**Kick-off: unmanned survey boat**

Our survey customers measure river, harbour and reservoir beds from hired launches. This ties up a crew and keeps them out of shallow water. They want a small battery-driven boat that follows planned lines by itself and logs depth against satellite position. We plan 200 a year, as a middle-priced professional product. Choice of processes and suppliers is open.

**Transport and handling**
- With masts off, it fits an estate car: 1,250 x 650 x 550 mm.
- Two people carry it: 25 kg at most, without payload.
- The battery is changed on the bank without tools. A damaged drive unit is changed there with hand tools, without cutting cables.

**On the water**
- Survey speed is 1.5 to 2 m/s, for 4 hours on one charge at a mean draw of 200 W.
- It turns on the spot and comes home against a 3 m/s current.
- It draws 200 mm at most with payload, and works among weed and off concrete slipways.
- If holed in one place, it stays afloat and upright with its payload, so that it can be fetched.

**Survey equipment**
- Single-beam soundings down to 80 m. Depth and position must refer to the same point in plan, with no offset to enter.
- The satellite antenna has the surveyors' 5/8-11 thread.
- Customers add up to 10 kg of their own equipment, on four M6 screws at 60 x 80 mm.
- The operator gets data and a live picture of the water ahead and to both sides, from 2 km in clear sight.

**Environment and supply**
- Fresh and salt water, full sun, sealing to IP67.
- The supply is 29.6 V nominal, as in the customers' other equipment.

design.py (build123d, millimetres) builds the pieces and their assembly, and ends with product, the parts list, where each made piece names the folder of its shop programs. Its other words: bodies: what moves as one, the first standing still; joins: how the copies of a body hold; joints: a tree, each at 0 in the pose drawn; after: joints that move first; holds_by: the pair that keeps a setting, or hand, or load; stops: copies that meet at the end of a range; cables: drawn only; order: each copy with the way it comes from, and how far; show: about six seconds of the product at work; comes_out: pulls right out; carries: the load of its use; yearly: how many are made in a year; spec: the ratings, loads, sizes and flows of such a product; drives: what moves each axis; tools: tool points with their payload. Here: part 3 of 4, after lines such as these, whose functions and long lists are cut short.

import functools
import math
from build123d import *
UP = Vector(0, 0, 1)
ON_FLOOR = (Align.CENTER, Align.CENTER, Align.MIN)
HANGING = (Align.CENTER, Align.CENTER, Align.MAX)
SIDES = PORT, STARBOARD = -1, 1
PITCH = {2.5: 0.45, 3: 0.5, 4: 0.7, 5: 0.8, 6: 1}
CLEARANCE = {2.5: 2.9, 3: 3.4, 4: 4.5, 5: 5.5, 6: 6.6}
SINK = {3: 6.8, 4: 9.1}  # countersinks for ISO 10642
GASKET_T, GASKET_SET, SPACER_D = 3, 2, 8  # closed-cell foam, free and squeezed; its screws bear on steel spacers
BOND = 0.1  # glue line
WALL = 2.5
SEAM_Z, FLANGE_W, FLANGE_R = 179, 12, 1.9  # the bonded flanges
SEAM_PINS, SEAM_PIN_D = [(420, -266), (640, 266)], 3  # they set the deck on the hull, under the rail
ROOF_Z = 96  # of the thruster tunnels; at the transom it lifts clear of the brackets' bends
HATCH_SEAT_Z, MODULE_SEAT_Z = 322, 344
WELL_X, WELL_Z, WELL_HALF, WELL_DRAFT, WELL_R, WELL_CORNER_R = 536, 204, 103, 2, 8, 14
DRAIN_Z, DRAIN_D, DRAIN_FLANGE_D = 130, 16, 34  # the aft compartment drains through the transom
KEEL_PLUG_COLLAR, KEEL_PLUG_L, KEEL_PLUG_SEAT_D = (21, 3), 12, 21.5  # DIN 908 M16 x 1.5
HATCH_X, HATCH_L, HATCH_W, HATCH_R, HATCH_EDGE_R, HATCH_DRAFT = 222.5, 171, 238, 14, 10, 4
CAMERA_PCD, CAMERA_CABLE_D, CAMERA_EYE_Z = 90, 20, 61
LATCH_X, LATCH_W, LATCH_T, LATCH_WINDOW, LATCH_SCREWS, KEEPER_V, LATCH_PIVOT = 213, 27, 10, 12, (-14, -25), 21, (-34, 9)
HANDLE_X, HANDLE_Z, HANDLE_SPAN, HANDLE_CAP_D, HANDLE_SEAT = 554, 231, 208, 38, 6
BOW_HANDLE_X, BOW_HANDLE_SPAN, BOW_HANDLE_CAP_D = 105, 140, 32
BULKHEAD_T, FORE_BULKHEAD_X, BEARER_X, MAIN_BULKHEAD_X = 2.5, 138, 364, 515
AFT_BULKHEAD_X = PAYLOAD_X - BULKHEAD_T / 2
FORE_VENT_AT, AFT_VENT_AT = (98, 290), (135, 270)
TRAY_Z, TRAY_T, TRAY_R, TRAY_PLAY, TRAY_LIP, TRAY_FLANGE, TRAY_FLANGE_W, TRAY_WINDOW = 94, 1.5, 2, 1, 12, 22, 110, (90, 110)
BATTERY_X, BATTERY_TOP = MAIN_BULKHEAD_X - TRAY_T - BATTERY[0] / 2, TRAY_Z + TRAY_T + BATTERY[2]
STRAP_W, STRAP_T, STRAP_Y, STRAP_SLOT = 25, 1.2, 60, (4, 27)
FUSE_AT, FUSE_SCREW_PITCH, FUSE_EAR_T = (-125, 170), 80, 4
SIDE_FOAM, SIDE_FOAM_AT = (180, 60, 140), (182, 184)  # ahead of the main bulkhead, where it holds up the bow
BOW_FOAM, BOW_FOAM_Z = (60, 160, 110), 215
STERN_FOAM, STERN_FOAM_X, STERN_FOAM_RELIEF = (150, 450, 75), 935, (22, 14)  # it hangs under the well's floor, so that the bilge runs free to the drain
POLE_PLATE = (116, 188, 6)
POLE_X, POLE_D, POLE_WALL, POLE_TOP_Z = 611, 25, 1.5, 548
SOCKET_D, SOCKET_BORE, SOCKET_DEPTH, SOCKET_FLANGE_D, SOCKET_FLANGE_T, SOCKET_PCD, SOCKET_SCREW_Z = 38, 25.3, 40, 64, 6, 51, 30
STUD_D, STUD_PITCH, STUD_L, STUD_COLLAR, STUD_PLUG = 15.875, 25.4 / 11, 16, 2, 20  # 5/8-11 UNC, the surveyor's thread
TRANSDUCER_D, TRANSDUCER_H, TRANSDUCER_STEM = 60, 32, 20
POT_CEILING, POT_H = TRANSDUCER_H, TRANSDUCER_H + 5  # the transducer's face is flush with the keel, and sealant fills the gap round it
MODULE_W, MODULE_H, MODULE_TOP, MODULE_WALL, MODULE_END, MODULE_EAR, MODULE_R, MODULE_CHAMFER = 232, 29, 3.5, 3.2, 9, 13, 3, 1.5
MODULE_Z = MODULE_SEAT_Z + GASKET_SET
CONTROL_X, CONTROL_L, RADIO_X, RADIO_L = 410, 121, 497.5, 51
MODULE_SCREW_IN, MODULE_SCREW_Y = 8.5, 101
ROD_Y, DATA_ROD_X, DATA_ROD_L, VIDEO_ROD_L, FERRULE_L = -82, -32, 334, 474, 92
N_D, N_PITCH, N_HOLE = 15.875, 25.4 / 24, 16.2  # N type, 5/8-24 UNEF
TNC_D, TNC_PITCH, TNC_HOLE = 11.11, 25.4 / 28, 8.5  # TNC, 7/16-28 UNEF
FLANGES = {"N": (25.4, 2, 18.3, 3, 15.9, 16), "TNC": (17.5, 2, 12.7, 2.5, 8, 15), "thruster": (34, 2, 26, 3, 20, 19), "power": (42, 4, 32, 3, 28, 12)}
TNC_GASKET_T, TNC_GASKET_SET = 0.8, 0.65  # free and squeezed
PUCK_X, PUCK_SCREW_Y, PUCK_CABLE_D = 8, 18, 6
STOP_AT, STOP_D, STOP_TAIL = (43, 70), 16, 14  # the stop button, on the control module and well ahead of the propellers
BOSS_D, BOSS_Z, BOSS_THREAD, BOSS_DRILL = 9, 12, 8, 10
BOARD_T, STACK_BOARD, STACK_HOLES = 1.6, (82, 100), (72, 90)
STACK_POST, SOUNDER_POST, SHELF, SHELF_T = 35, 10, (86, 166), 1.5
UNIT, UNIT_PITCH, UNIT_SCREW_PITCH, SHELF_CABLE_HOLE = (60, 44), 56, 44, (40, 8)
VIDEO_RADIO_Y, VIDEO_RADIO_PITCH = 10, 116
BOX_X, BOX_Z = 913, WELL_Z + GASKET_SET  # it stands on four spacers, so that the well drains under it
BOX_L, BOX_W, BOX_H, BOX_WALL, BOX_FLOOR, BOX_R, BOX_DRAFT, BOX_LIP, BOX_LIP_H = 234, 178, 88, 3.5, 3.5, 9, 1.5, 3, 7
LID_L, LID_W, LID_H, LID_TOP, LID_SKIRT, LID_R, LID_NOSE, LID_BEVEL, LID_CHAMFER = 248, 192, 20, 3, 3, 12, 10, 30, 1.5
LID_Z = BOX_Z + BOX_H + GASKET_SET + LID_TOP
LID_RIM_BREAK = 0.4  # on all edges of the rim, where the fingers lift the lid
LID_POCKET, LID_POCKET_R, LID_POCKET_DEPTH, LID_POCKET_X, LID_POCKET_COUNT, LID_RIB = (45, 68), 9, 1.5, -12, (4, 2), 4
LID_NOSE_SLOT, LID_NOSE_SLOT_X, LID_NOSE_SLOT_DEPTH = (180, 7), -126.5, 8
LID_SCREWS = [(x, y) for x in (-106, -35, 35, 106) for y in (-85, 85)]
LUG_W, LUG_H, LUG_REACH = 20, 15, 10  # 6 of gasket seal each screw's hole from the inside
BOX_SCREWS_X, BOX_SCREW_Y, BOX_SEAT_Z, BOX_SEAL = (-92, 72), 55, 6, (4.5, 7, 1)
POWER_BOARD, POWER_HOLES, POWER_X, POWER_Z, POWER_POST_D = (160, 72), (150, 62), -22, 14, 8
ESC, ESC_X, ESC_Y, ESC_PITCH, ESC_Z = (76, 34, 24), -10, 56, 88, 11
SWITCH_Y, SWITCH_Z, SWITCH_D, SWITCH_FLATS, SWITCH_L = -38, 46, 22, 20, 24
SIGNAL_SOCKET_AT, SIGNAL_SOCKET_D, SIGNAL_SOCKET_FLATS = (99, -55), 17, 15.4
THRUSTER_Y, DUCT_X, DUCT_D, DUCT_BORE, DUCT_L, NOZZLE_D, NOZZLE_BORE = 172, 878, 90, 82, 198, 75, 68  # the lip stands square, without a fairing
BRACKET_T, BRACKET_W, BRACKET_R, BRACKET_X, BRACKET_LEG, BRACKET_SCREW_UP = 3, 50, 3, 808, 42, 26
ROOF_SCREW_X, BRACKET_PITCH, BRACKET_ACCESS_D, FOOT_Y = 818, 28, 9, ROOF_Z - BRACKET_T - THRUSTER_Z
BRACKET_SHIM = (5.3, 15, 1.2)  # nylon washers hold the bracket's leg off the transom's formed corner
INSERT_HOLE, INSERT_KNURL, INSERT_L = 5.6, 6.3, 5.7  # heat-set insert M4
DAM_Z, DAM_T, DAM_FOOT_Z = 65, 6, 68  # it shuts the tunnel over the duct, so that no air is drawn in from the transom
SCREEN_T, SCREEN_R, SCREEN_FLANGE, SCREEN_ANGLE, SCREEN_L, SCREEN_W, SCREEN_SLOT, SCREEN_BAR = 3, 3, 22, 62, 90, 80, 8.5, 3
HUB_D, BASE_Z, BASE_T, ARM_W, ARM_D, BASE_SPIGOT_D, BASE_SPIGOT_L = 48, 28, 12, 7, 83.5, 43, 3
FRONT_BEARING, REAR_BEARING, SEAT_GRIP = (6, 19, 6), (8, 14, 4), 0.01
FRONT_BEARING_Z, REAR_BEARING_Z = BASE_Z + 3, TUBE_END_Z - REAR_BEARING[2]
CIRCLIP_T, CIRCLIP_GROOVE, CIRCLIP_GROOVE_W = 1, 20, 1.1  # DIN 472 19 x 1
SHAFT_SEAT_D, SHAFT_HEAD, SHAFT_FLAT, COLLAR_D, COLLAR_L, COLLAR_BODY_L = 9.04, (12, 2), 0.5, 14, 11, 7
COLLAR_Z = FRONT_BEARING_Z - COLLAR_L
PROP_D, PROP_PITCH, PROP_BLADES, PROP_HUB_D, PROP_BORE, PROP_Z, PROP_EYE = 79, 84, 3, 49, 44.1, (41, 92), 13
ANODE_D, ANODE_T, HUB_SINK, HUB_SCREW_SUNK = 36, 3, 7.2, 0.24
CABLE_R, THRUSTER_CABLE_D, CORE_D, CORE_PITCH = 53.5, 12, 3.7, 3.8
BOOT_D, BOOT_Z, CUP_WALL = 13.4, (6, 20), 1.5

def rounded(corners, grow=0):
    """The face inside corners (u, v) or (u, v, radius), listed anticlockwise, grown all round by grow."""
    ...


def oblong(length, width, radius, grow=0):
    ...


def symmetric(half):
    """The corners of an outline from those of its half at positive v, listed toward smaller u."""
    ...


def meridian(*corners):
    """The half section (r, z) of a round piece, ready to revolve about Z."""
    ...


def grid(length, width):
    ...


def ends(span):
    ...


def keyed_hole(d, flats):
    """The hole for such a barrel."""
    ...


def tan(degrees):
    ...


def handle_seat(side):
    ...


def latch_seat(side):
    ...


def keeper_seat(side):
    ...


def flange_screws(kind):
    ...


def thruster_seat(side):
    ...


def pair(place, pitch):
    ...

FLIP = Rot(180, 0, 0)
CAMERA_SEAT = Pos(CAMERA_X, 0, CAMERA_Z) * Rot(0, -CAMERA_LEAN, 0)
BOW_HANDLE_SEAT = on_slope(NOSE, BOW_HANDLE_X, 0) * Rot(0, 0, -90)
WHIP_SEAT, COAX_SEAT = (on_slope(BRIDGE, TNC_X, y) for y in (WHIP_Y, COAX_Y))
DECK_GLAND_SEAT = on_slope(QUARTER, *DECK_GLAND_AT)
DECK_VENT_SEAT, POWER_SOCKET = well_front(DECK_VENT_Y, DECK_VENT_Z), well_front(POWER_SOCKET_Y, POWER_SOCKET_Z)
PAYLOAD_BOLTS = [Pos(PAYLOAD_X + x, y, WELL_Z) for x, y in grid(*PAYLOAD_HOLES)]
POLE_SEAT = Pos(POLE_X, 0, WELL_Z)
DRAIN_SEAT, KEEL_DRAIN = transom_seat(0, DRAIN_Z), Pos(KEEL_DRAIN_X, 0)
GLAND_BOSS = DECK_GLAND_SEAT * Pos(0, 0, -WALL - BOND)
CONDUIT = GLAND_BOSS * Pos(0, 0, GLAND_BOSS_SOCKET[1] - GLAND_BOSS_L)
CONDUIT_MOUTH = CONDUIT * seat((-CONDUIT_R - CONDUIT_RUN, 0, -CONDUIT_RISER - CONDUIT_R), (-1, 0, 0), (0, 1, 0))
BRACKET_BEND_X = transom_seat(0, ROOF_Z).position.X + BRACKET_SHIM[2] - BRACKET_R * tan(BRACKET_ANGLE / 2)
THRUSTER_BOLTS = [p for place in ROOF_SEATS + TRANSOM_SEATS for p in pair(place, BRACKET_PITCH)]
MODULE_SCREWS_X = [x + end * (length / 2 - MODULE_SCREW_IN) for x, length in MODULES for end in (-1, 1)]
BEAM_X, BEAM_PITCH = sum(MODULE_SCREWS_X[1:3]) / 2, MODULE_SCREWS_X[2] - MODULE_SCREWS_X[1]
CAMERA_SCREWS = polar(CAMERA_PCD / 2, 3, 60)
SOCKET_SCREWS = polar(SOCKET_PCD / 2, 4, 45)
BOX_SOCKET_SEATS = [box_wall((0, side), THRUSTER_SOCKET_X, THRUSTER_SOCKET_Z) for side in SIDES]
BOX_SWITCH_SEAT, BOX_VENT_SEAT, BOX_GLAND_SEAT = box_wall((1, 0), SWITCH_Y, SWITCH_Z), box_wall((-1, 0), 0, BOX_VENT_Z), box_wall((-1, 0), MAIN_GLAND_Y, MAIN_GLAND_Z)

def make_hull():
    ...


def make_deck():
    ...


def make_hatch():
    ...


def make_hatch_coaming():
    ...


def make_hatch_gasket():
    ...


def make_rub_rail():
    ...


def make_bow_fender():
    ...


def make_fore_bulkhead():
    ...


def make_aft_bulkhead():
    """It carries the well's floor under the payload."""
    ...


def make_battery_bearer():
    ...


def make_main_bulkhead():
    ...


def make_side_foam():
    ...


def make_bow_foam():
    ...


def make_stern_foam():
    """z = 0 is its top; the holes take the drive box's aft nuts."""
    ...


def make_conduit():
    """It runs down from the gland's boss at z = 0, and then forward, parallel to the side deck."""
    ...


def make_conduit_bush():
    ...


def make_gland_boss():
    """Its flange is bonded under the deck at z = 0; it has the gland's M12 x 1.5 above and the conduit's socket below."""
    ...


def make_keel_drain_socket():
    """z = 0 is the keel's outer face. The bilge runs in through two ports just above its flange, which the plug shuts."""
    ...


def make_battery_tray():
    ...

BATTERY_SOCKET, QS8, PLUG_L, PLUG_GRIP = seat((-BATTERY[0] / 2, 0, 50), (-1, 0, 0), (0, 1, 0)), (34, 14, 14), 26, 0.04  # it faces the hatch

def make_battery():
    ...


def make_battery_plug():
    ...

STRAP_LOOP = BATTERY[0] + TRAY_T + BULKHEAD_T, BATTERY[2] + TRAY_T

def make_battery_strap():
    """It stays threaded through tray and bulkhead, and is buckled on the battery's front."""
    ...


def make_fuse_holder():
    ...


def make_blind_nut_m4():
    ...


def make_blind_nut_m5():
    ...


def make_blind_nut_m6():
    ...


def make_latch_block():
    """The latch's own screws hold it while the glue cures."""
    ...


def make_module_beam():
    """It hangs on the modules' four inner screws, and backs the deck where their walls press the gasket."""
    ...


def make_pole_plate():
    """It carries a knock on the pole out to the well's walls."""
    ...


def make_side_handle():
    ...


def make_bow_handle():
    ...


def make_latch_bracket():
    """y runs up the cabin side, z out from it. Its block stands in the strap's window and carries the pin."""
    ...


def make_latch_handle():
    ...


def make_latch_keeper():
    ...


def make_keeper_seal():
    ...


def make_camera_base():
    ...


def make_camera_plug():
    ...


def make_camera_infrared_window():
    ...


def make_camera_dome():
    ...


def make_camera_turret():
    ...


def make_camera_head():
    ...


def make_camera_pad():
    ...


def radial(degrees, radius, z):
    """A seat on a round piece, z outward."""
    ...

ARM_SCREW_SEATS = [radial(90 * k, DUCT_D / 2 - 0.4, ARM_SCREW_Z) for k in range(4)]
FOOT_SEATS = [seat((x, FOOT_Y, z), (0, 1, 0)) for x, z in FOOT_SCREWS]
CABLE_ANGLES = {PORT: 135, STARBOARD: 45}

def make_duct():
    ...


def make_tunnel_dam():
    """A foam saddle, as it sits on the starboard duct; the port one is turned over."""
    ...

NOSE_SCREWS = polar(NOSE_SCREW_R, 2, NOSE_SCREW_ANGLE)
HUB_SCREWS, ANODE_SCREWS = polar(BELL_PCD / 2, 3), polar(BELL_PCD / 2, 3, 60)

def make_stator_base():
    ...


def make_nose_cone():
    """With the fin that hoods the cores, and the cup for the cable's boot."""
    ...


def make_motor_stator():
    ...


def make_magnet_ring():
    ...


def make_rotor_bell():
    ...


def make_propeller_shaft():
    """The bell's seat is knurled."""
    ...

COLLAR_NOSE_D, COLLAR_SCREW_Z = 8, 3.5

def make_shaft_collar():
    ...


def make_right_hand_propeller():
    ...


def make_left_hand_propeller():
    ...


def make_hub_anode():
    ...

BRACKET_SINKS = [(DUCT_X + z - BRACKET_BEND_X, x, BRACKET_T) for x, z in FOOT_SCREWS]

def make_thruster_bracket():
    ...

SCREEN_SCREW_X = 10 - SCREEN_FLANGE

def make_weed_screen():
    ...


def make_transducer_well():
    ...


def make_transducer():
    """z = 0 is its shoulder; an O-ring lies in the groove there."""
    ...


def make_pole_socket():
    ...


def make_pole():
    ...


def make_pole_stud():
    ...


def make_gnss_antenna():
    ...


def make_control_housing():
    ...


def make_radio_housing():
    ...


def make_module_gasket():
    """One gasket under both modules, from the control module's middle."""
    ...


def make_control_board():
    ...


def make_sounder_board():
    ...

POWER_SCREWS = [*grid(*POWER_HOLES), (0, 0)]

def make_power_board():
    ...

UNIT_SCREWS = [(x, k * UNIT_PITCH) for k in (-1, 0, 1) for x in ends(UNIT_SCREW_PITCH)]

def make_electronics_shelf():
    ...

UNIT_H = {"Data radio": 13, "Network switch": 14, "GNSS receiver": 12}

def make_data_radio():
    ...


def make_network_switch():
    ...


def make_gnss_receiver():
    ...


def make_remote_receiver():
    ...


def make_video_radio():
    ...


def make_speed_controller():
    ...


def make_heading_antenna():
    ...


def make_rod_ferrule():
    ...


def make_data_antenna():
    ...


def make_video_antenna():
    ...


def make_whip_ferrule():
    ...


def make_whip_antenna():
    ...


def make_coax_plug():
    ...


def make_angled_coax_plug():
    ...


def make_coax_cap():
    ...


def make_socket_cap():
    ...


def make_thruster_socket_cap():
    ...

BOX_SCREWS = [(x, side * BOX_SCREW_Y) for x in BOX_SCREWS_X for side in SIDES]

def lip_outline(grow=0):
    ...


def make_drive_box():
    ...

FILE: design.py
def lid_outline(grow=0):
    """The lid's skirt; its nose stands ahead of the box."""
    return rounded(symmetric([(LID_L / 2, LID_W / 2, LID_R), (-LID_L / 2 - LID_NOSE, LID_W / 2, 3)]), grow)


def lid_room():
    return oblong(LID_L, LID_W, LID_R, -LID_SKIRT)


def lid_pockets():
    """Ribs stand between them; the gasket's land and the signal socket's seat keep the full thickness."""
    cells = GridLocations(LID_POCKET[0] + LID_RIB, LID_POCKET[1] + LID_RIB, *LID_POCKET_COUNT).local_locations
    return [Pos(LID_POCKET_X, 0) * cell * oblong(*LID_POCKET, LID_POCKET_R) for cell in cells]


def lid_nose_slot():
    return Pos(LID_NOSE_SLOT_X, 0) * oblong(*LID_NOSE_SLOT[::-1], 3)

def make_drive_box_lid():
    """z = 0 is its top."""
    top_front, drop, pockets = -LID_L / 2 - 1, (LID_NOSE - 1) / tan(LID_BEVEL), lid_pockets()
    with BuildPart() as lid:
        extrude(lid_outline(), amount=-LID_H)
        chamfer(lid.edges().group_by(Axis.Z)[-1], LID_CHAMFER)
        bevel = rounded([(top_front, 0), (top_front - LID_NOSE, 0), (top_front - LID_NOSE, -drop - 1 / tan(LID_BEVEL))])
        extrude(Plane.XZ * bevel, amount=LID_W, both=True, mode=Mode.SUBTRACT)
        extrude(Plane.XY.offset(-LID_TOP) * lid_room(), amount=-LID_H, mode=Mode.SUBTRACT)
        for pocket in pockets:
            extrude(Plane.XY.offset(-LID_TOP) * pocket, amount=LID_POCKET_DEPTH, mode=Mode.SUBTRACT)
        extrude(Plane.XY.offset(-LID_H) * lid_nose_slot(), amount=LID_NOSE_SLOT_DEPTH, mode=Mode.SUBTRACT)
        chamfer(lid.faces().sort_by(Axis.Z)[0].edges(), LID_RIM_BREAK)
        with Locations(*LID_SCREWS):
            CounterSinkHole(CLEARANCE[4] / 2, SINK[4] / 2, LID_TOP, 90)
        extrude(Pos(*SIGNAL_SOCKET_AT) * keyed_hole(SIGNAL_SOCKET_D, SIGNAL_SOCKET_FLATS), amount=LID_TOP, dir=-UP, mode=Mode.SUBTRACT)
    return lid.part


def make_lid_gasket():
    with BuildPart() as gasket:
        extrude(lip_outline(), amount=GASKET_T)
        extrude(oblong(BOX_L - 2 * BOX_WALL, 2 * (LID_SCREWS[-1][1] - LUG_REACH), 5), amount=GASKET_T, mode=Mode.SUBTRACT)
        with Locations(*LID_SCREWS):
            Hole(SPACER_D / 2)
    return gasket.part


# ================================================================ panel fittings: z = 0 is the panel's outer face
# thread, pitch, length of thread behind the face, across flats of its nut, height of its nut
FITTINGS = {"M12": (12, 1.5, 10, 15, 4), "M16": (16, 1.5, 11, 20, 5), "M17": (17, 1, 11, 21, 4), "M20": (20, 1.5, 11, 24, 5), "M22": (22, 1.5, 10, 26, 4),
            "M25": (25, 1.5, 11, 30, 6)}


def make_panel_nut(size):
    d, _, _, flats, height = FITTINGS[size]
    with BuildPart() as nut:
        with BuildSketch():
            RegularPolygon(flats / 2, 6, major_radius=False)
            Circle(d / 2, mode=Mode.SUBTRACT)
        extrude(amount=height)
    return nut.part


def fitting(size, front, tail=0, bore=0, flats=None):
    """A threaded barrel with front (r, z) on the panel, a tail of contacts behind, and a bore for a cable."""
    d, _, length, _, _ = FITTINGS[size]
    back = [(bore / 2, -length - tail), (d / 2 - 2, -length - tail), (d / 2 - 2, -length)] if tail else [(bore / 2, -length)]
    with BuildPart() as body:
        revolve(meridian(*back, (d / 2, -length), (d / 2, 0), *front, (bore / 2, front[-1][1])))
        if flats:
            with BuildSketch():
                RegularPolygon(flats[0] / 2, 6, major_radius=False)
                Circle(d / 2 - 0.5, mode=Mode.SUBTRACT)
            extrude(amount=flats[1])
    return body.part


def cut_flats(d, flats, low, high):
    """What the two flats take off a barrel."""
    with BuildPart() as slivers, Locations([(x, 0, low) for x in ends(flats + 2)]):
        Box(2, d, high - low, align=ON_FLOOR)
    return slivers.part


N_FLANGE, TNC_FLANGE, THRUSTER_FLANGE, SIGNAL_FLANGE, POWER_FLANGE = 4, 4, 4, 5, 7  # where each plug seats
POWER_THREAD = 30


def flanged_socket(kind, shoulder_d, seat_z, thread, length):
    """It lies on a gasket of its own, under four screws."""
    side, thick, _, screw_d, body_d, body_l = FLANGES[kind]
    with BuildPart() as socket:
        extrude(oblong(side, side, 2), amount=thick)
        with Locations(*flange_screws(kind)):
            Hole(CLEARANCE[screw_d] / 2)
        revolve(meridian((0, -body_l), (body_d / 2, -body_l), (body_d / 2, thick), (shoulder_d / 2, thick), (shoulder_d / 2, seat_z), (thread / 2, seat_z),
                         (thread / 2, seat_z + length), (0, seat_z + length)))
    return socket.part


def make_n_socket():
    return flanged_socket("N", 19, N_FLANGE, N_D, 11)


def make_tnc_socket():
    return flanged_socket("TNC", 12.6, TNC_FLANGE, TNC_D, 9)


def make_tnc_gasket():
    side, _, _, screw_d, _, _ = FLANGES["TNC"]
    with BuildPart() as gasket:
        extrude(oblong(side, side, 2), amount=TNC_GASKET_T)
        Hole(TNC_HOLE / 2)
        with Locations(*flange_screws("TNC")):
            Hole(screw_d / 2)
    return gasket.part


def make_power_socket():
    return flanged_socket("power", 34, POWER_FLANGE, POWER_THREAD, 10)


def make_deck_gland():
    return fitting("M12", [(7, 0), (7, 9), (5.5, 11)], bore=6.4, flats=(15, 3))


def make_main_gland():
    return fitting("M25", [(13, 0), (13, 9), (15, 9), (15, 24), (12, 28)], bore=18, flats=(30, 5))


def make_vent():
    return fitting("M12", [(7, 0), (7, 4), (8.5, 4), (8.5, 8, 2), (4, 8)], flats=(17, 3))


def make_stop_button():
    return fitting("M16", [(12, 0), (12, 3), (9, 3), (9, 10), (15, 10), (15, 20, 4), (6, 20)], tail=STOP_TAIL)


def make_drain_plug():
    return fitting("M16", [(13, 0), (13, 3), (9, 3), (9, 10, 2), (4, 10)])


def make_drain_socket():
    """Its flange is bonded to the inside of the transom."""
    with BuildPart() as socket:
        revolve(meridian((DRAIN_D / 2, 0), (DRAIN_FLANGE_D / 2, 0), (DRAIN_FLANGE_D / 2, 3), (11.5, 3), (11.5, 10), (DRAIN_D / 2, 10)))
    return socket.part


def make_keel_drain_plug():
    collar_d, collar_t = KEEL_PLUG_COLLAR
    return screw(DRAIN_D, KEEL_PLUG_L, [(DRAIN_D / 2, 0), (collar_d / 2, 0), (collar_d / 2, collar_t)], (8, 7.5))


def make_thruster_socket():
    return flanged_socket("thruster", 27, THRUSTER_FLANGE, 22, 10)


def make_signal_socket():
    with BuildPart() as socket:
        add(fitting("M17", [(12.5, 0), (12.5, SIGNAL_FLANGE), (9, SIGNAL_FLANGE), (9, SIGNAL_FLANGE + 9)], tail=6))
        add(cut_flats(SIGNAL_SOCKET_D, SIGNAL_SOCKET_FLATS, -FITTINGS["M17"][2], 0), mode=Mode.SUBTRACT)
    return socket.part


def plug_body(thread, core, waist, length, ring):
    """A cable plug; its two coloured rings sit on the ends of its core."""
    with BuildPart() as body:
        revolve(meridian((0, 11), (thread / 2, 11), (thread / 2, 0), (core / 2, 0), (core / 2, ring + 2), (waist / 2, ring + 2), (waist / 2, length - ring),
                         (core / 2, length - ring), (core / 2, length), (0, length)))
    return body.part


def plug_ring(core, d, length):
    with BuildPart() as ring:
        revolve(meridian((core / 2, 0), (d / 2, 0, 1.5), (d / 2, length, 2), (core / 2, length)))
        with PolarLocations(d / 2 + 0.4, 12):
            Cylinder(1.2, length, align=ON_FLOOR, mode=Mode.SUBTRACT)
    return ring.part


THRUSTER_PLUG_L, THRUSTER_RING_L, SIGNAL_PLUG_L, SIGNAL_RING_L, POWER_PLUG_L = 72, 22, 54, 16, 76


def make_thruster_plug():
    return plug_body(22, 24, 25.5, THRUSTER_PLUG_L, THRUSTER_RING_L)


def make_thruster_plug_ring():
    return plug_ring(24, 29, THRUSTER_RING_L)


def make_power_plug():
    return plug_body(POWER_THREAD, 36, 30, POWER_PLUG_L, 20)


def make_signal_plug():
    return plug_body(18, 20, 21, SIGNAL_PLUG_L, SIGNAL_RING_L)


def make_signal_plug_ring():
    return plug_ring(20, 25, SIGNAL_RING_L)


def make_main_switch():
    """It is put in from behind: z = 0 is the wall's inner face."""
    with BuildPart() as switch:
        revolve(meridian((0, -SWITCH_L), (17, -SWITCH_L), (17, 0), (SWITCH_D / 2, 0), (SWITCH_D / 2, 12), (4, 12), (4, 0), (0, 0)))
        add(cut_flats(SWITCH_D, SWITCH_FLATS, 0, 12), mode=Mode.SUBTRACT)
    return switch.part


def make_main_switch_knob():
    with BuildPart() as knob:
        revolve(meridian((0, 0.05), (3.97, 0.05), (3.97, 12.05), (9.5, 12.05), (9.5, 17), (0, 17)))
        extrude(Pos(0, 0, 17) * oblong(19, 7, 3), amount=11)
    return knob.part


# ================================================================ standard parts
def screw(d, length, head, key):
    """head is the half section above the bearing face, key the socket's size and depth."""
    top = head[-1][1]
    with BuildPart() as body:
        revolve(meridian((0, -length), (d / 2 - 0.4, -length), (d / 2, 0.4 - length), *head, (0, top)))
        with BuildSketch(Plane.XY.offset(top)):
            RegularPolygon(key[0] / 2, 6, major_radius=False)
        extrude(amount=-key[1], mode=Mode.SUBTRACT)
    return body.part


def make_cap_screw(d, length):  # ISO 4762
    head, key = {3: (5.5, 2.5), 4: (7, 3), 5: (8.5, 4)}[d]
    return screw(d, length, [(d / 2, 0), (head / 2, 0), (head / 2, 0.9 * d), (head / 2 - 0.1 * d, d)], (key, 0.55 * d))


def make_button_screw(d, length):  # ISO 7380
    head, key = {2.5: (4.7, 1.5), 3: (5.7, 2), 4: (7.6, 2.5), 5: (9.5, 3), 6: (10.5, 4)}[d]
    return screw(d, length, [(d / 2, 0), (head / 2, 0), (head / 2, 0.08 * d), (0.42 * head, 0.28 * d), (key * 0.62, 0.55 * d)], (key, 0.35 * d))


def make_countersunk_screw(d, length):  # ISO 10642
    return screw(d, length, [(d / 2, -0.62 * d), (1.12 * d, 0)], ({3: 2, 4: 2.5}[d], 0.4 * d))


def make_set_screw(d, length):  # ISO 4026
    return screw(d, length, [(d / 2, 0)], (d / 2, 0.4 * d))


def sleeve(bore, d, low, high):
    with BuildPart() as ring:
        revolve(meridian((bore / 2, low), (d / 2, low), (d / 2, high), (bore / 2, high)))
    return ring.part


WASHER = {4: (4.3, 9, 0.8), 6: (6.4, 12, 1.6)}


def make_washer(d):  # ISO 7089
    return sleeve(*WASHER[d][:2], 0, WASHER[d][2])


def make_spacer():
    return sleeve(WASHER[4][0], SPACER_D, 0, GASKET_SET)


def make_nut(d):  # ISO 10511, and ISO 4032 in M2.5
    flats, height, overall = {2.5: (5, 2, 2), 3: (5.5, 2.4, 4), 4: (7, 3.2, 5)}[d]
    with BuildPart() as nut:
        with BuildSketch():
            RegularPolygon(flats / 2, 6, major_radius=False, rotation=30)
        extrude(amount=height)
        Cylinder(0.45 * flats, overall, align=ON_FLOOR)
        Hole(d / 2)
    return nut.part


def make_insert():
    """Drawn at the root of its knurl, which melts 0.35 a side into the duct."""
    return sleeve(4, INSERT_HOLE, -INSERT_L, 0)


def make_seam_pin():  # ISO 2338
    r = SEAM_PIN_D / 2
    with BuildPart() as pin:
        revolve(meridian((0, 0), (r - 0.3, 0), (r, 0.3), (r, 2 * WALL - 0.3), (r - 0.3, 2 * WALL), (0, 2 * WALL)))
    return pin.part


def make_bracket_shim():
    return sleeve(*BRACKET_SHIM[:2], 0, BRACKET_SHIM[2])


def make_box_seal():
    return sleeve(*BOX_SEAL[:2], 0, BOX_SEAL[2])


def make_circlip():
    outer, lug = CIRCLIP_GROOVE / 2, (4.4, -6.6)
    with BuildPart() as circlip:
        with BuildSketch():
            with Locations((0, -0.4)):
                Circle(outer + 1)
                Circle(outer - 1.8, mode=Mode.SUBTRACT)
            with Locations(lug, (-lug[0], lug[1])):
                Circle(2)
                Circle(1, mode=Mode.SUBTRACT)
            Circle(outer, mode=Mode.INTERSECT)
            Rectangle(5, 2 * outer, align=(Align.CENTER, Align.MAX), mode=Mode.SUBTRACT)
        extrude(amount=CIRCLIP_T)
    return circlip.part


def make_standoff(length):  # M3, with a stud of 6 below z = 0
    with BuildPart() as post:
        with BuildSketch():
            RegularPolygon(2.75, 6, major_radius=False)
        extrude(amount=length)
        Cylinder(1.5, 6, align=HANGING)
        with Locations((0, 0, length)):
            Hole(1.5, 7)
    return post.part


def make_bearing_inner_ring():
    return sleeve(REAR_BEARING[0], 10.4, 0, REAR_BEARING[2])


def make_bearing_outer_ring():
    return sleeve(10.5, REAR_BEARING[1], 0, REAR_BEARING[2])


def make_thrust_bearing_inner_ring():
    return sleeve(FRONT_BEARING[0], 10.2, 0, FRONT_BEARING[2])


def make_thrust_bearing_outer_ring():
    return sleeve(10.3, FRONT_BEARING[1], 0, FRONT_BEARING[2])


def make_cable_grommet():
    with BuildPart() as boot:
        Cylinder(BOOT_D / 2 + 0.1, BOOT_Z[1] - BOOT_Z[0], align=ON_FLOOR)
        with BuildSketch():
            SlotOverall(2 * CORE_PITCH + CORE_D + 0.1, CORE_D + 0.1)
        extrude(amount=BOOT_Z[1], mode=Mode.SUBTRACT)
    return boot.part


def make_transducer_seal():  # O-ring 30 x 3
    with BuildPart() as ring:
        Torus(16.5, 1.5)
    return ring.part


# ================================================================ where the pieces sit
def down(place, depth):
    """The seat that faces the other way, depth behind this one."""
    return place * Pos(0, 0, -depth) * FLIP


def up(place, height):
    return place * Pos(0, 0, height)


def across(x):
    """The seat of a flat piece that stands across the boat."""
    return Location(Plane.YZ.offset(x))


THRUSTERS = [thruster_seat(side) for side in SIDES]
MOTORS = [place * Rot(0, 0, CABLE_ANGLES[side] - 45) for place, side in zip(THRUSTERS, SIDES)]
BRACKETS = [Pos(BRACKET_BEND_X, side * THRUSTER_Y, ROOF_Z - BRACKET_T) for side in SIDES]
SCREENS = [Pos(ROOF_SCREW_X - SCREEN_SCREW_X, side * THRUSTER_Y, ROOF_Z - BRACKET_T) * FLIP for side in SIDES]
HANDLES, LATCHES, KEEPERS = ([place(side) for side in SIDES] for place in (handle_seat, latch_seat, keeper_seat))
HANDLE_BOLTS = [p for place in HANDLES for p in pair(place, HANDLE_SPAN)] + pair(BOW_HANDLE_SEAT, BOW_HANDLE_SPAN)
CAMERA = up(CAMERA_SEAT, GASKET_SET)
TRAY = Pos(MAIN_BULKHEAD_X - TRAY_R - TRAY_T, 0, TRAY_Z)
PACK = Pos(BATTERY_X, 0, TRAY_Z + TRAY_T)
BATTERY_PLUG = PACK * BATTERY_SOCKET
FUSE = across(MAIN_BULKHEAD_X) * Pos(*FUSE_AT) * FLIP
CONTROL, RADIO = Pos(CONTROL_X, 0, MODULE_Z), Pos(RADIO_X, 0, MODULE_Z)
CONTROL_BOARD = up(CONTROL, BOSS_Z) * FLIP
SHELF_SEAT = up(CONTROL, BOSS_Z - BOARD_T - STACK_POST)
SOUNDER_BOARD = down(SHELF_SEAT, SHELF_T + SOUNDER_POST)
UNITS = {name: SHELF_SEAT * Pos(0, k * UNIT_PITCH) for k, name in enumerate(UNIT_H, -1)}
REMOTE_RECEIVER = CONTROL * Pos(16, -70, MODULE_H - MODULE_TOP) * FLIP
VIDEO = RADIO * Pos(0, VIDEO_RADIO_Y, BOSS_Z) * Rot(0, 0, 90) * FLIP
PUCK = CONTROL * Pos(PUCK_X, 0, MODULE_H)
STOP_BUTTON = CONTROL * Pos(*STOP_AT, MODULE_H)
N_SEATS = [CONTROL * Pos(DATA_ROD_X, ROD_Y, MODULE_H), RADIO * Pos(0, ROD_Y, MODULE_H)]
BOX, LID = Pos(BOX_X, 0, BOX_Z), Pos(BOX_X, 0, LID_Z)
POWER = BOX * Pos(POWER_X, 0, POWER_Z)
CONTROLLERS = [BOX * Pos(ESC_X, side * ESC_Y, ESC_Z) for side in SIDES]
THRUSTER_SOCKETS, SWITCH, BOX_VENT, MAIN_GLAND = [BOX * place for place in BOX_SOCKET_SEATS], BOX * BOX_SWITCH_SEAT, BOX * BOX_VENT_SEAT, BOX * BOX_GLAND_SEAT
VENTS = [(DECK_VENT_SEAT, WALL), (BOX_VENT, BOX_WALL), (across(FORE_BULKHEAD_X + BULKHEAD_T) * Pos(*FORE_VENT_AT), BULKHEAD_T),
         (across(AFT_BULKHEAD_X) * Pos(*AFT_VENT_AT) * FLIP, BULKHEAD_T)]  # seat, wall
WHIP, COAX = TNC_SEATS = [up(place, TNC_GASKET_SET) for place in (WHIP_SEAT, COAX_SEAT)]
MODULE_BOLTS = [Pos(x, side * MODULE_SCREW_Y, MODULE_SEAT_Z) for x in MODULE_SCREWS_X for side in SIDES]
BOX_BOLTS = [Pos(BOX_X + x, y, WELL_Z) for x, y in BOX_SCREWS]
POLE_PLATE_SEAT = up(POLE_SEAT, -WALL - POLE_PLATE[2])
BLIND_NUT_SEATS = [*(up(place, -WALL) for place in MODULE_BOLTS[:2] + MODULE_BOLTS[-2:] + BOX_BOLTS), *(POLE_PLATE_SEAT * Pos(*at) for at in SOCKET_SCREWS),
                   *(FUSE * Pos(0, y, -BULKHEAD_T) for y in ends(FUSE_SCREW_PITCH))]
SPACER_SEATS = [*MODULE_BOLTS, *(BOX * Pos(*at, BOX_H) for at in LID_SCREWS), *BOX_BOLTS, *(CAMERA_SEAT * Pos(*at) for at in CAMERA_SCREWS)]
SIGNAL_SOCKET = LID * Pos(*SIGNAL_SOCKET_AT)
TRANSDUCER = Pos(POLE_X, 0, POT_CEILING)
GNSS = Pos(POLE_X, 0, POLE_TOP_Z + STUD_COLLAR)
GNSS_PLUG = GNSS * Pos(24, 0, 13) * Rot(0, 90, 0)
COAX_CAPS = [Pos(POLE_X + 23, 16, 513), COAX_SEAT * Pos(0, -20, 7) * Rot(-90, 0, 0)]
SOCKET_CAP, THRUSTER_CAPS = Pos(1046, -84, 303) * Rot(0, -35, 0), [Pos(1026, side * 200, 230) * Rot(0, -40, 0) for side in SIDES]

# Where the leads plug into the boards, in each board's own frame
CONTROL_PLUGS = {"supply": (-26, 18), "data radio": (-12, 42), "remote": (14, 42), "sounder": (26, 24), "network": (26, -4), "gnss": (0, -42), "stop": (22, -42)}
SOUNDER_PLUGS = {"control": (18, 36), "transducer": (20, -36)}
POWER_PLUGS = {"battery minus": (-58, 0), "battery plus": (-18, 0), "signal": (74, 0), "port throttle": (56, -30), "starboard throttle": (56, 30),
               **{(side, pole): (x, side * 27) for side in SIDES for pole, x in (("minus", -62), ("plus", -44))}}


def on_flanges(kind, places, height):
    """The seats of the sockets' screws or nuts."""
    return [place * Pos(*at, height) for place in places for at in flange_screws(kind)]


if __name__ == "__main__":
    m2_5x8, m3x6, m3x8, m3x12, m4x12, m4x16, m4x20, m4x25, m5x12, m5x16, m6x12, m6x20 = (
        make_button_screw(*size) for size in ((2.5, 8), (3, 6), (3, 8), (3, 12), (4, 12), (4, 16), (4, 20), (4, 25), (5, 12), (5, 16), (6, 12), (6, 20)))
    sunk_m3x10, sunk_m4x8, sunk_m4x12, sunk_m4x40 = (make_countersunk_screw(*size) for size in ((3, 10), (4, 8), (4, 12), (4, 40)))
    nuts = {size: make_panel_nut(size) for size in FITTINGS}

    def copies(piece, places):
        return [place * piece for place in places]

    assembly = Compound(children=[
        make_hull(),  # Hull-1
        make_deck(),  # Deck-1
        *copies(make_seam_pin(), [Pos(*at, SEAM_Z - WALL) for at in SEAM_PINS]),  # Seam pin
        make_rub_rail(),  # Rub rail-1
        make_bow_fender(),  # Bow fender-1
        across(FORE_BULKHEAD_X) * make_fore_bulkhead(),  # Fore bulkhead-1
        across(BEARER_X) * make_battery_bearer(),  # Battery bearer-1
        across(MAIN_BULKHEAD_X) * make_main_bulkhead(),  # Main bulkhead-1
        across(AFT_BULKHEAD_X) * make_aft_bulkhead(),  # Aft bulkhead-1
        Pos(FORE_BULKHEAD_X - BOW_FOAM[0] / 2, 0, BOW_FOAM_Z) * make_bow_foam(),  # Bow buoyancy foam-1
        *copies(make_side_foam(), [Pos(MAIN_BULKHEAD_X - SIDE_FOAM[0] / 2, side * SIDE_FOAM_AT[0], SIDE_FOAM_AT[1]) for side in SIDES]),  # Side buoyancy foam
        Pos(STERN_FOAM_X, 0, WELL_Z - WALL) * make_stern_foam(),  # Stern buoyancy foam-1
        KEEL_DRAIN * make_keel_drain_socket(),  # Keel drain socket-1
        down(KEEL_DRAIN, -KEEL_PLUG_COLLAR[1]) * make_keel_drain_plug(),  # Keel drain plug-1
        DRAIN_SEAT * make_drain_plug(),  # Drain plug-1
        down(DRAIN_SEAT, WALL) * make_drain_socket(),  # Drain socket-1
        *copies(make_vent(), [place for place, _ in VENTS]),  # Vent
        *copies(nuts["M12"], [down(place, wall) for place, wall in VENTS]),  # Panel nut M12
        DECK_GLAND_SEAT * make_deck_gland(),  # Deck gland-1
        GLAND_BOSS * make_gland_boss(),  # Gland boss-1
        CONDUIT * make_conduit(),  # Signal conduit-1
        CONDUIT_MOUTH * make_conduit_bush(),  # Conduit bush-1
        POWER_SOCKET * make_power_socket(),  # Power socket-1
        *copies(m3x12, on_flanges("power", [POWER_SOCKET], FLANGES["power"][1])),  # Power socket screw
        *copies(make_nut(3), [place * FLIP for place in on_flanges("power", [POWER_SOCKET], -WALL)]),  # Power socket nut
        up(POWER_SOCKET, POWER_FLANGE) * make_power_plug(),  # Power plug-1
        Pos(BEAM_X, 0, MODULE_SEAT_Z - WALL) * make_module_beam(),  # Module beam-1
        *copies(make_blind_nut_m4(), BLIND_NUT_SEATS),  # Blind nut M4
        *copies(make_spacer(), SPACER_SEATS),  # Gasket spacer

        TRAY * make_battery_tray(),  # Battery tray-1
        FUSE * make_fuse_holder(),  # Main fuse-1
        *copies(m4x12, [FUSE * Pos(0, y, FUSE_EAR_T) for y in ends(FUSE_SCREW_PITCH)]),  # Bulkhead screw
        PACK * make_battery(),  # Battery-1
        BATTERY_PLUG * make_battery_plug(),  # Battery plug-1
        *copies(make_battery_strap(), [Pos(MAIN_BULKHEAD_X + BULKHEAD_T - STRAP_LOOP[0] / 2, side * STRAP_Y, TRAY_Z + STRAP_LOOP[1] / 2) * Rot(90, 0, 0) for side in SIDES]),  # Battery strap

        *copies(make_side_handle(), HANDLES),  # Side handle
        BOW_HANDLE_SEAT * make_bow_handle(),  # Bow handle-1
        *copies(make_blind_nut_m6(), [up(place, -WALL - BOND / 2) for place in HANDLE_BOLTS + PAYLOAD_BOLTS]),  # Blind nut M6
        *copies(make_washer(6), [up(place, HANDLE_SEAT) for place in HANDLE_BOLTS]),  # Handle washer
        *copies(m6x20, [up(place, HANDLE_SEAT + WASHER[6][2]) for place in HANDLE_BOLTS]),  # Handle screw
        *copies(make_washer(6), PAYLOAD_BOLTS),  # Payload washer
        *copies(m6x12, [up(place, WASHER[6][2]) for place in PAYLOAD_BOLTS]),  # Payload screw

        Pos(HATCH_X, 0, HATCH_SEAT_Z) * make_hatch_coaming(),  # Hatch coaming-1
        Pos(HATCH_X, 0, HATCH_SEAT_Z) * make_hatch_gasket(),  # Hatch gasket-1
        make_hatch(),  # Fore hatch-1
        *copies(make_latch_bracket(), LATCHES),  # Latch bracket
        *copies(make_latch_handle(), LATCHES),  # Latch handle
        *copies(make_latch_block(), [place * Pos(0, sum(LATCH_SCREWS) / 2, -WALL - BOND) * Rot(0, 0, 90) for place in LATCHES]),  # Latch block
        *copies(m4x20, [place * Pos(0, v, 9) for place in LATCHES for v in LATCH_SCREWS]),  # Latch screw
        *copies(make_keeper_seal(), KEEPERS),  # Keeper seal
        *copies(make_latch_keeper(), KEEPERS),  # Latch keeper
        *copies(m4x25, [up(place, 15) for place in KEEPERS]),  # Keeper screw
        *copies(make_washer(4), [down(place, WALL) for place in KEEPERS]),  # Keeper washer
        *copies(make_nut(4), [down(place, WALL + WASHER[4][2]) for place in KEEPERS]),  # Keeper nut
        CAMERA_SEAT * make_camera_pad(),  # Camera gasket-1
        CAMERA * make_camera_base(),  # Camera base-1
        CAMERA * make_camera_infrared_window(),  # Camera infrared window-1
        CAMERA * make_camera_dome(),  # Camera dome-1
        CAMERA * make_camera_turret(),  # Camera turret-1
        up(CAMERA, CAMERA_EYE_Z) * make_camera_head(),  # Camera head-1
        *copies(make_washer(4), [down(CAMERA_SEAT * Pos(*at), WALL) for at in CAMERA_SCREWS]),  # Camera washer
        *copies(m4x12, [down(CAMERA_SEAT * Pos(*at), WALL + WASHER[4][2]) for at in CAMERA_SCREWS]),  # Camera screw
        CAMERA * make_camera_plug(),  # Camera plug-1

        *copies(make_duct(), THRUSTERS),  # Thruster duct
        *copies(make_insert(), [place * foot for place in THRUSTERS for foot in FOOT_SEATS]),  # Duct insert
        *copies(make_stator_base(), MOTORS),  # Stator base
        *copies(sunk_m3x10, [place * arm for place in THRUSTERS for arm in ARM_SCREW_SEATS]),  # Arm screw, thread lock
        *copies(make_thrust_bearing_outer_ring(), [up(place, FRONT_BEARING_Z) for place in MOTORS]),  # Thrust bearing outer ring
        *copies(make_thrust_bearing_inner_ring(), [up(place, FRONT_BEARING_Z) for place in MOTORS]),  # Thrust bearing inner ring
        *copies(make_circlip(), [up(place, FRONT_BEARING_Z - CIRCLIP_T) for place in MOTORS]),  # Bearing circlip
        *copies(make_bearing_outer_ring(), [up(place, REAR_BEARING_Z) for place in MOTORS]),  # Bearing outer ring
        *copies(make_bearing_inner_ring(), [up(place, REAR_BEARING_Z) for place in MOTORS]),  # Bearing inner ring
        *copies(make_cable_grommet(), [place * Rot(0, 0, 45) * Pos(CABLE_R, 0, BOOT_Z[0]) for place in MOTORS]),  # Cable grommet
        *copies(make_motor_stator(), MOTORS),  # Motor stator
        *copies(make_magnet_ring(), MOTORS),  # Motor magnet ring
        *copies(make_rotor_bell(), MOTORS),  # Rotor bell
        *copies(make_propeller_shaft(), MOTORS),  # Propeller shaft
        *copies(make_shaft_collar(), [up(place, COLLAR_Z) for place in MOTORS]),  # Shaft collar
        *copies(make_set_screw(3, 4), [place * radial(0, FRONT_BEARING[0] / 2 - SHAFT_FLAT + 4, COLLAR_Z + COLLAR_SCREW_Z) for place in MOTORS]),  # Collar screw, thread lock
        *copies(make_nose_cone(), MOTORS),  # Nose cone
        *copies(make_cap_screw(3, 12), [place * Pos(*at, BASE_Z - 6) * FLIP for place in MOTORS for at in NOSE_SCREWS]),  # Nose screw, thread lock
        MOTORS[0] * make_left_hand_propeller(),  # Left-hand propeller-1
        MOTORS[1] * make_right_hand_propeller(),  # Right-hand propeller-1
        *copies(sunk_m3x10, [place * Pos(*at, PROP_Z[1] - HUB_SCREW_SUNK) for place in MOTORS for at in HUB_SCREWS]),  # Hub screw, thread lock
        *copies(make_hub_anode(), [up(place, PROP_Z[1]) for place in MOTORS]),  # Hub anode

        *copies(m3x12, [place * Pos(*at, PROP_Z[1] + ANODE_T) for place in MOTORS for at in ANODE_SCREWS]),  # Anode screw, thread lock
        *copies(make_tunnel_dam(), [up(place, DAM_Z) * Rot(0, 90 - 90 * side, 0) for place, side in zip(THRUSTERS, SIDES)]),  # Tunnel dam
        *copies(make_thruster_bracket(), BRACKETS),  # Thruster bracket
        *copies(sunk_m4x8, [place * Pos(*at) for place in BRACKETS for at in BRACKET_SINKS]),  # Foot screw, thread lock
        *copies(make_weed_screen(), SCREENS),  # Weed screen
        *copies(make_blind_nut_m5(), [up(place, -WALL - BOND) for place in THRUSTER_BOLTS]),  # Blind nut M5
        *copies(m5x16, [up(place, BRACKET_T + SCREEN_T) for place in THRUSTER_BOLTS[:4]]),  # Roof screw
        *copies(make_bracket_shim(), THRUSTER_BOLTS[4:]),  # Bracket shim
        *copies(m5x12, [up(place, BRACKET_SHIM[2] + BRACKET_T) for place in THRUSTER_BOLTS[4:]]),  # Transom screw

        Pos(POLE_X, 0) * make_transducer_well(),  # Transducer well-1
        TRANSDUCER * make_transducer(),  # Sounder transducer-1
        up(TRANSDUCER, -1.15) * make_transducer_seal(),  # Transducer seal-1
        Pos(POLE_X, 0, POT_H) * nuts["M20"],  # Transducer nut-1
        POLE_SEAT * make_pole_socket(),  # Pole socket-1
        POLE_PLATE_SEAT * make_pole_plate(),  # Pole plate-1
        *copies(m4x20, [POLE_SEAT * Pos(*at, SOCKET_FLANGE_T) for at in SOCKET_SCREWS]),  # Socket screw
        POLE_SEAT * radial(0, POLE_D / 2 + 10, SOCKET_SCREW_Z) * make_cap_screw(5, 10),  # Pole clamp screw-1
        up(POLE_SEAT, SOCKET_FLANGE_T) * make_pole(),  # Pole-1
        Pos(POLE_X, 0, POLE_TOP_Z) * make_pole_stud(),  # Pole stud-1
        GNSS * make_gnss_antenna(),  # GNSS antenna-1
        *copies(make_tnc_gasket(), [WHIP_SEAT, COAX_SEAT]),  # TNC gasket
        *copies(make_tnc_socket(), TNC_SEATS),  # TNC socket
        *copies(m2_5x8, on_flanges("TNC", TNC_SEATS, FLANGES["TNC"][1])),  # TNC screw
        *copies(make_nut(2.5), [place * FLIP for place in on_flanges("TNC", [WHIP_SEAT, COAX_SEAT], -WALL)]),  # TNC nut
        up(WHIP, TNC_FLANGE) * make_whip_ferrule(),  # Whip antenna ferrule-1
        up(WHIP, TNC_FLANGE) * make_whip_antenna(),  # Whip antenna-1
        up(COAX, TNC_FLANGE) * make_coax_plug(),  # Coax plug-1
        GNSS_PLUG * make_angled_coax_plug(),  # Angled coax plug-1
        *copies(make_coax_cap(), COAX_CAPS),  # Coax dust cap

        Pos(CONTROL_X, 0, MODULE_SEAT_Z) * make_module_gasket(),  # Module gasket-1
        CONTROL * make_control_housing(),  # Control housing-1
        RADIO * make_radio_housing(),  # Radio housing-1
        *copies(sunk_m4x40, [up(place, GASKET_SET + MODULE_H) for place in MODULE_BOLTS]),  # Module screw
        CONTROL_BOARD * make_control_board(),  # Control board-1
        *copies(make_standoff(STACK_POST), [CONTROL_BOARD * Pos(*at, BOARD_T) for at in grid(*STACK_HOLES)]),  # Shelf standoff
        down(SHELF_SEAT, 0) * make_electronics_shelf(),  # Electronics shelf-1
        UNITS["Data radio"] * make_data_radio(),  # Data radio-1
        UNITS["Network switch"] * make_network_switch(),  # Network switch-1
        UNITS["GNSS receiver"] * make_gnss_receiver(),  # GNSS receiver-1
        *copies(m3x6, [down(SHELF_SEAT * Pos(*at), SHELF_T) for at in UNIT_SCREWS]),  # Shelf screw, thread lock
        *copies(make_standoff(SOUNDER_POST), [down(SHELF_SEAT * Pos(*at), SHELF_T) for at in grid(*STACK_HOLES)]),  # Sounder standoff
        SOUNDER_BOARD * make_sounder_board(),  # Sounder board-1
        *copies(m3x6, [SOUNDER_BOARD * Pos(*at, BOARD_T) for at in grid(*STACK_HOLES)]),  # Sounder board screw
        REMOTE_RECEIVER * make_remote_receiver(),  # Remote-control receiver-1
        PUCK * make_heading_antenna(),  # Heading antenna-1
        *copies(m3x8, [down(PUCK * Pos(0, side * PUCK_SCREW_Y), MODULE_TOP) for side in SIDES]),  # Heading antenna screw
        STOP_BUTTON * make_stop_button(),  # Stop button-1
        down(STOP_BUTTON, MODULE_TOP) * nuts["M16"],  # Stop button nut-1
        VIDEO * make_video_radio(),  # Video radio-1
        *copies(m3x8, [up(place, 3) for place in pair(VIDEO, VIDEO_RADIO_PITCH)]),  # Video radio screw
        *copies(make_n_socket(), N_SEATS),  # N socket
        *copies(m3x6, on_flanges("N", N_SEATS, FLANGES["N"][1])),  # N socket screw, thread lock
        up(N_SEATS[0], N_FLANGE) * make_rod_ferrule(),  # Data antenna ferrule-1
        up(N_SEATS[0], N_FLANGE + FERRULE_L) * make_data_antenna(),  # Data antenna-1
        up(N_SEATS[1], N_FLANGE) * make_rod_ferrule(),  # Video antenna ferrule-1
        up(N_SEATS[1], N_FLANGE + FERRULE_L) * make_video_antenna(),  # Video antenna-1

        BOX * make_drive_box(),  # Drive box-1
        *copies(make_box_seal(), [BOX * Pos(*at, BOX_SEAT_Z) for at in BOX_SCREWS]),  # Box seal
        *copies(m4x16, [BOX * Pos(*at, BOX_SEAT_Z + BOX_SEAL[2]) for at in BOX_SCREWS]),  # Box screw
        MAIN_GLAND * make_main_gland(),  # Main gland-1
        down(MAIN_GLAND, BOX_WALL) * nuts["M25"],  # Main gland nut-1
        POWER * make_power_board(),  # Power board-1
        *copies(m3x6, [POWER * Pos(*at, BOARD_T) for at in POWER_SCREWS]),  # Power board screw
        *copies(make_speed_controller(), CONTROLLERS),  # Speed controller
        *copies(m3x8, [up(p, 3) for place in CONTROLLERS for p in pair(place, ESC_PITCH)]),  # Controller screw
        up(SWITCH, -BOX_WALL) * make_main_switch(),  # Main switch-1
        up(SWITCH, -BOX_WALL) * make_main_switch_knob(),  # Main switch knob-1
        SWITCH * nuts["M22"],  # Main switch nut-1
        *copies(make_thruster_socket(), THRUSTER_SOCKETS),  # Thruster socket
        *copies(m3x6, on_flanges("thruster", THRUSTER_SOCKETS, FLANGES["thruster"][1])),  # Thruster socket screw, thread lock
        *copies(make_thruster_plug(), [up(place, THRUSTER_FLANGE) for place in THRUSTER_SOCKETS]),  # Thruster plug
        *copies(make_thruster_plug_ring(), [up(place, THRUSTER_FLANGE + z) for place in THRUSTER_SOCKETS for z in (2, THRUSTER_PLUG_L - THRUSTER_RING_L)]),  # Thruster plug ring
        *copies(make_thruster_socket_cap(), THRUSTER_CAPS),  # Thruster socket cap
        up(BOX, BOX_H) * make_lid_gasket(),  # Lid gasket-1
        LID * make_drive_box_lid(),  # Drive box lid-1
        *copies(sunk_m4x12, [LID * Pos(*at) for at in LID_SCREWS]),  # Lid screw
        SIGNAL_SOCKET * make_signal_socket(),  # Signal socket-1
        down(SIGNAL_SOCKET, LID_TOP) * nuts["M17"],  # Signal socket nut-1
        up(SIGNAL_SOCKET, SIGNAL_FLANGE) * make_signal_plug(),  # Signal plug-1
        *copies(make_signal_plug_ring(), [up(SIGNAL_SOCKET, SIGNAL_FLANGE + z) for z in (2, SIGNAL_PLUG_L - SIGNAL_RING_L)]),  # Signal plug ring
        SOCKET_CAP * make_socket_cap(),  # Signal socket cap-1
    ])


# ================================================================ the product's lists
def point(place, x=0, y=0, z=0):
    return list((place * Pos(x, y, z)).position)


def out(place):
    return list(place.z_axis.direction)


def named(piece, *numbers):
    return [f"{piece}-{n}" for n in numbers]


def each(piece, count, group=0):
    """The copies of a piece that belong to one of several like groups."""
    return named(piece, *range(group * count + 1, (group + 1) * count + 1))


def made(piece, material, finish):
    return {piece: {"folder": piece.lower().replace(" ", "_").replace("-", "_"), "material": material, "finish": finish}}


def bought(piece, name, material, finish, grams, *threads):
    return {piece: {"bought": name, "material": material, "finish": finish, "grams": grams, **({"threads": list(threads)} if threads else {})}}


def stainless(name, *pieces):
    return {piece: {"bought": name, "material": "stainless steel 316", "finish": "stainless steel"} for piece in pieces}


def male(d, pitch, z0, z1):
    return {"male": True, "d": d, "pitch": pitch, "from": [0, 0, z0], "to": [0, 0, z1]}


def female(d, pitch, z0, z1, at=(0, 0)):
    return {"male": False, "d": d, "pitch": pitch, "from": [*at, z0], "to": [*at, z1]}


def barrel(size):
    d, pitch, length, _, _ = FITTINGS[size]
    return male(d, pitch, 0, -length)


def panel_nut(piece, size, material, finish, grams):
    d, pitch, _, _, height = FITTINGS[size]
    return bought(piece, f"panel nut {size} x {pitch:.3g}", material, finish, grams, female(d, pitch, 0, height))


GREEN, BLACK, WHITE, GREY, RUBBER, SILVER, NICKEL = "#a6c808 plastic", "black plastic", "white plastic", "#8d9094 plastic", "black rubber", "anodised aluminium", "nickel"
PLATE, BAR, STEEL, BRASS = "aluminium 5052-H32", "aluminium 6061-T6", "stainless steel 316", "brass C360"
MOTOR = "frameless brushless outrunner motor 44 x 39, 12 slots 14 poles, 250 KV, 29.6 V 700 W, 1.15 N m at 30 A, coated for flooding, sensorless"
DOME_CAMERA = "pan-tilt dome camera 2 MP, 12 V 6 W, IP67, geared motors with encoders"
THRUST_BEARING, GUIDE_BEARING = "hardened stainless ball bearing 626-2RS, 6 x 19 x 6", "hardened stainless ball bearing MR148-2RS, 8 x 14 x 4"
BEARING_STEEL = "stainless steel 420"
LATCH = "rubber T-handle draw latch with bracket"
MAIN_SWITCH = "rotary main switch 100 A 48 V, IP67, with detent"
DATA_ROD, VIDEO_ROD, WHIP_ROD = "fibreglass rod antenna 900 MHz, N male", "fibreglass rod antenna 2.4 GHz, N male", "whip antenna 433 MHz, TNC male"
THRUSTER_PLUG, SIGNAL_PLUG = "three-pole cable plug 50 A, IP68, keyed", "seven-pole cable plug 5 A, IP68, keyed"
UNIT_THREADS = [female(3, PITCH[3], 0, 6, (x, 0)) for x in ends(UNIT_SCREW_PITCH)]

PIECES = {
    **made("Hull", "ASA", BLACK), **made("Deck", "ASA", GREEN), **made("Fore hatch", "ASA", GREEN), **made("Hatch coaming", "ABS", BLACK),
    **made("Bow fender", "rubber EPDM", RUBBER),
    **made("Fore bulkhead", "ABS", GREY), **made("Battery bearer", "ABS", GREY), **made("Main bulkhead", "ABS", GREY), **made("Aft bulkhead", "ABS", GREY),
    **made("Bow buoyancy foam", "foam", "white foam"), **made("Side buoyancy foam", "foam", "white foam"), **made("Stern buoyancy foam", "foam", "white foam"),
    **made("Signal conduit", PLATE, "aluminium"), **made("Gland boss", BAR, SILVER), **made("Keel drain socket", "ABS", BLACK),
    **made("Battery tray", PLATE, "aluminium"), **made("Electronics shelf", PLATE, "aluminium"),
    **made("Pole plate", "ABS", GREY), **made("Blind nut M4", BAR, SILVER), **made("Blind nut M6", BAR, SILVER), **made("Latch block", BAR, SILVER),
    **made("Blind nut M5", STEEL, "stainless steel"), **made("Module beam", BAR, SILVER), **made("Hub anode", "zinc", "zinc"),
    **made("Hatch gasket", "foam", "black foam"), **made("Module gasket", "foam", "black foam"), **made("Tunnel dam", "foam", "black foam"),
    **made("Lid gasket", "foam", "black foam"), **made("Camera gasket", "foam", "black foam"),
    **made("Thruster duct", "PA6-GF30", BLACK), **made("Nose cone", "PA12", BLACK), **made("Stator base", BAR, "black anodised aluminium"),
    **made("Rotor bell", STEEL, "stainless steel"), **made("Propeller shaft", STEEL, "stainless steel"), **made("Shaft collar", STEEL, "stainless steel"),
    **made("Left-hand propeller", "aluminium A356", "dark grey paint"), **made("Right-hand propeller", "aluminium A356", "dark grey paint"),
    **made("Thruster bracket", PLATE, "black anodised aluminium"), **made("Weed screen", PLATE, "black anodised aluminium"),
    **made("Transducer well", "ABS", BLACK), **made("Pole socket", BAR, SILVER), **made("Pole", "aluminium 6063-T6", "#e0c810 paint"),
    **made("Pole stud", STEEL, "stainless steel"),
    **made("Control housing", BAR, SILVER), **made("Radio housing", BAR, SILVER),
    **made("Drive box", "aluminium A356", "#17508f paint"), **made("Drive box lid", BAR, SILVER),
    **made("Control board", "FR4", "green"), **made("Sounder board", "FR4", "green"), **made("Power board", "FR4", "green"),

    **bought("Rub rail", "EPDM U edge profile 22 x 15 for a 5 mm flange, cut to length", "rubber EPDM", RUBBER, 560),
    **bought("Side handle", "kayak carrying handle, rubber grip on webbing, with elastic cord, 208 centres", "rubber", RUBBER, 85),
    **bought("Bow handle", "kayak carrying handle, rubber grip on webbing, with elastic cord, 140 centres", "rubber", RUBBER, 55),
    **bought("Latch bracket", LATCH, "PA6-GF30", BLACK, 16), **bought("Latch handle", LATCH, "rubber EPDM", RUBBER, 18),
    **bought("Latch keeper", "keeper knob for a rubber draw latch", "PA6-GF30", BLACK, 4), **bought("Keeper seal", "flat rubber sealing washer 4 x 17 x 1.2", "rubber EPDM", RUBBER, 0.3),
    **bought("Camera base", DOME_CAMERA, "aluminium A380", "white paint", 340, *(female(4, PITCH[4], 0, 10, at) for at in CAMERA_SCREWS)),
    **bought("Camera infrared window", DOME_CAMERA, "PC", BLACK, 30), **bought("Camera dome", DOME_CAMERA, "PC", "clear", 30),
    **bought("Camera turret", DOME_CAMERA, "ABS", BLACK, 70), **bought("Camera head", DOME_CAMERA, "ABS", BLACK, 50),
    **bought("Battery", "lithium-ion battery 8S 29.6 V 30 Ah 888 Wh, sealed case, with protection board and thermistor", "ABS", "#1c3f7a plastic", 5200),
    **bought("Battery plug", "QS8 anti-spark battery plug 150 A, keyed", "PA6", BLACK, 30),
    **bought("Camera plug", "RJ45 plug with boot", "PC", BLACK, 3),
    **bought("Power socket", "two-pole flanged panel socket 100 A, IP68, with gasket, for drive box or charger", "PA6", BLACK, 50, male(POWER_THREAD, 1.5, POWER_FLANGE, POWER_FLANGE + 10)),
    **bought("Power plug", "two-pole cable plug 100 A, IP68, keyed", "PA6", BLACK, 80, female(POWER_THREAD, 1.5, 0, 11)),
    **bought("Battery strap", "webbing strap 25 mm with cam buckle", "fabric", "black fabric", 30),
    **bought("Main fuse", "fuse holder with bolt-down fuse 100 A 58 V", "PA6-GF30 V0", BLACK, 55),
    **bought("Main switch", MAIN_SWITCH, "PA6-GF30 V0", BLACK, 70, male(SWITCH_D, 1.5, 0, 12)), **bought("Main switch knob", MAIN_SWITCH, "PA6", BLACK, 8),
    **bought("Motor stator", MOTOR, "electrical steel M270-35A", "copper", 175), **bought("Motor magnet ring", MOTOR, "stainless steel 430", "stainless steel", 105),
    **bought("Speed controller", "brushless speed controller 8S 60 A, reversible, potted, with heat sink", BAR, "black anodised aluminium", 120),
    **bought("Sounder transducer", "echo sounder transducer 200 kHz, 5 degree beam, potted", "PVC", BLACK, 320, male(TRANSDUCER_STEM, 1.5, 0, 24)),
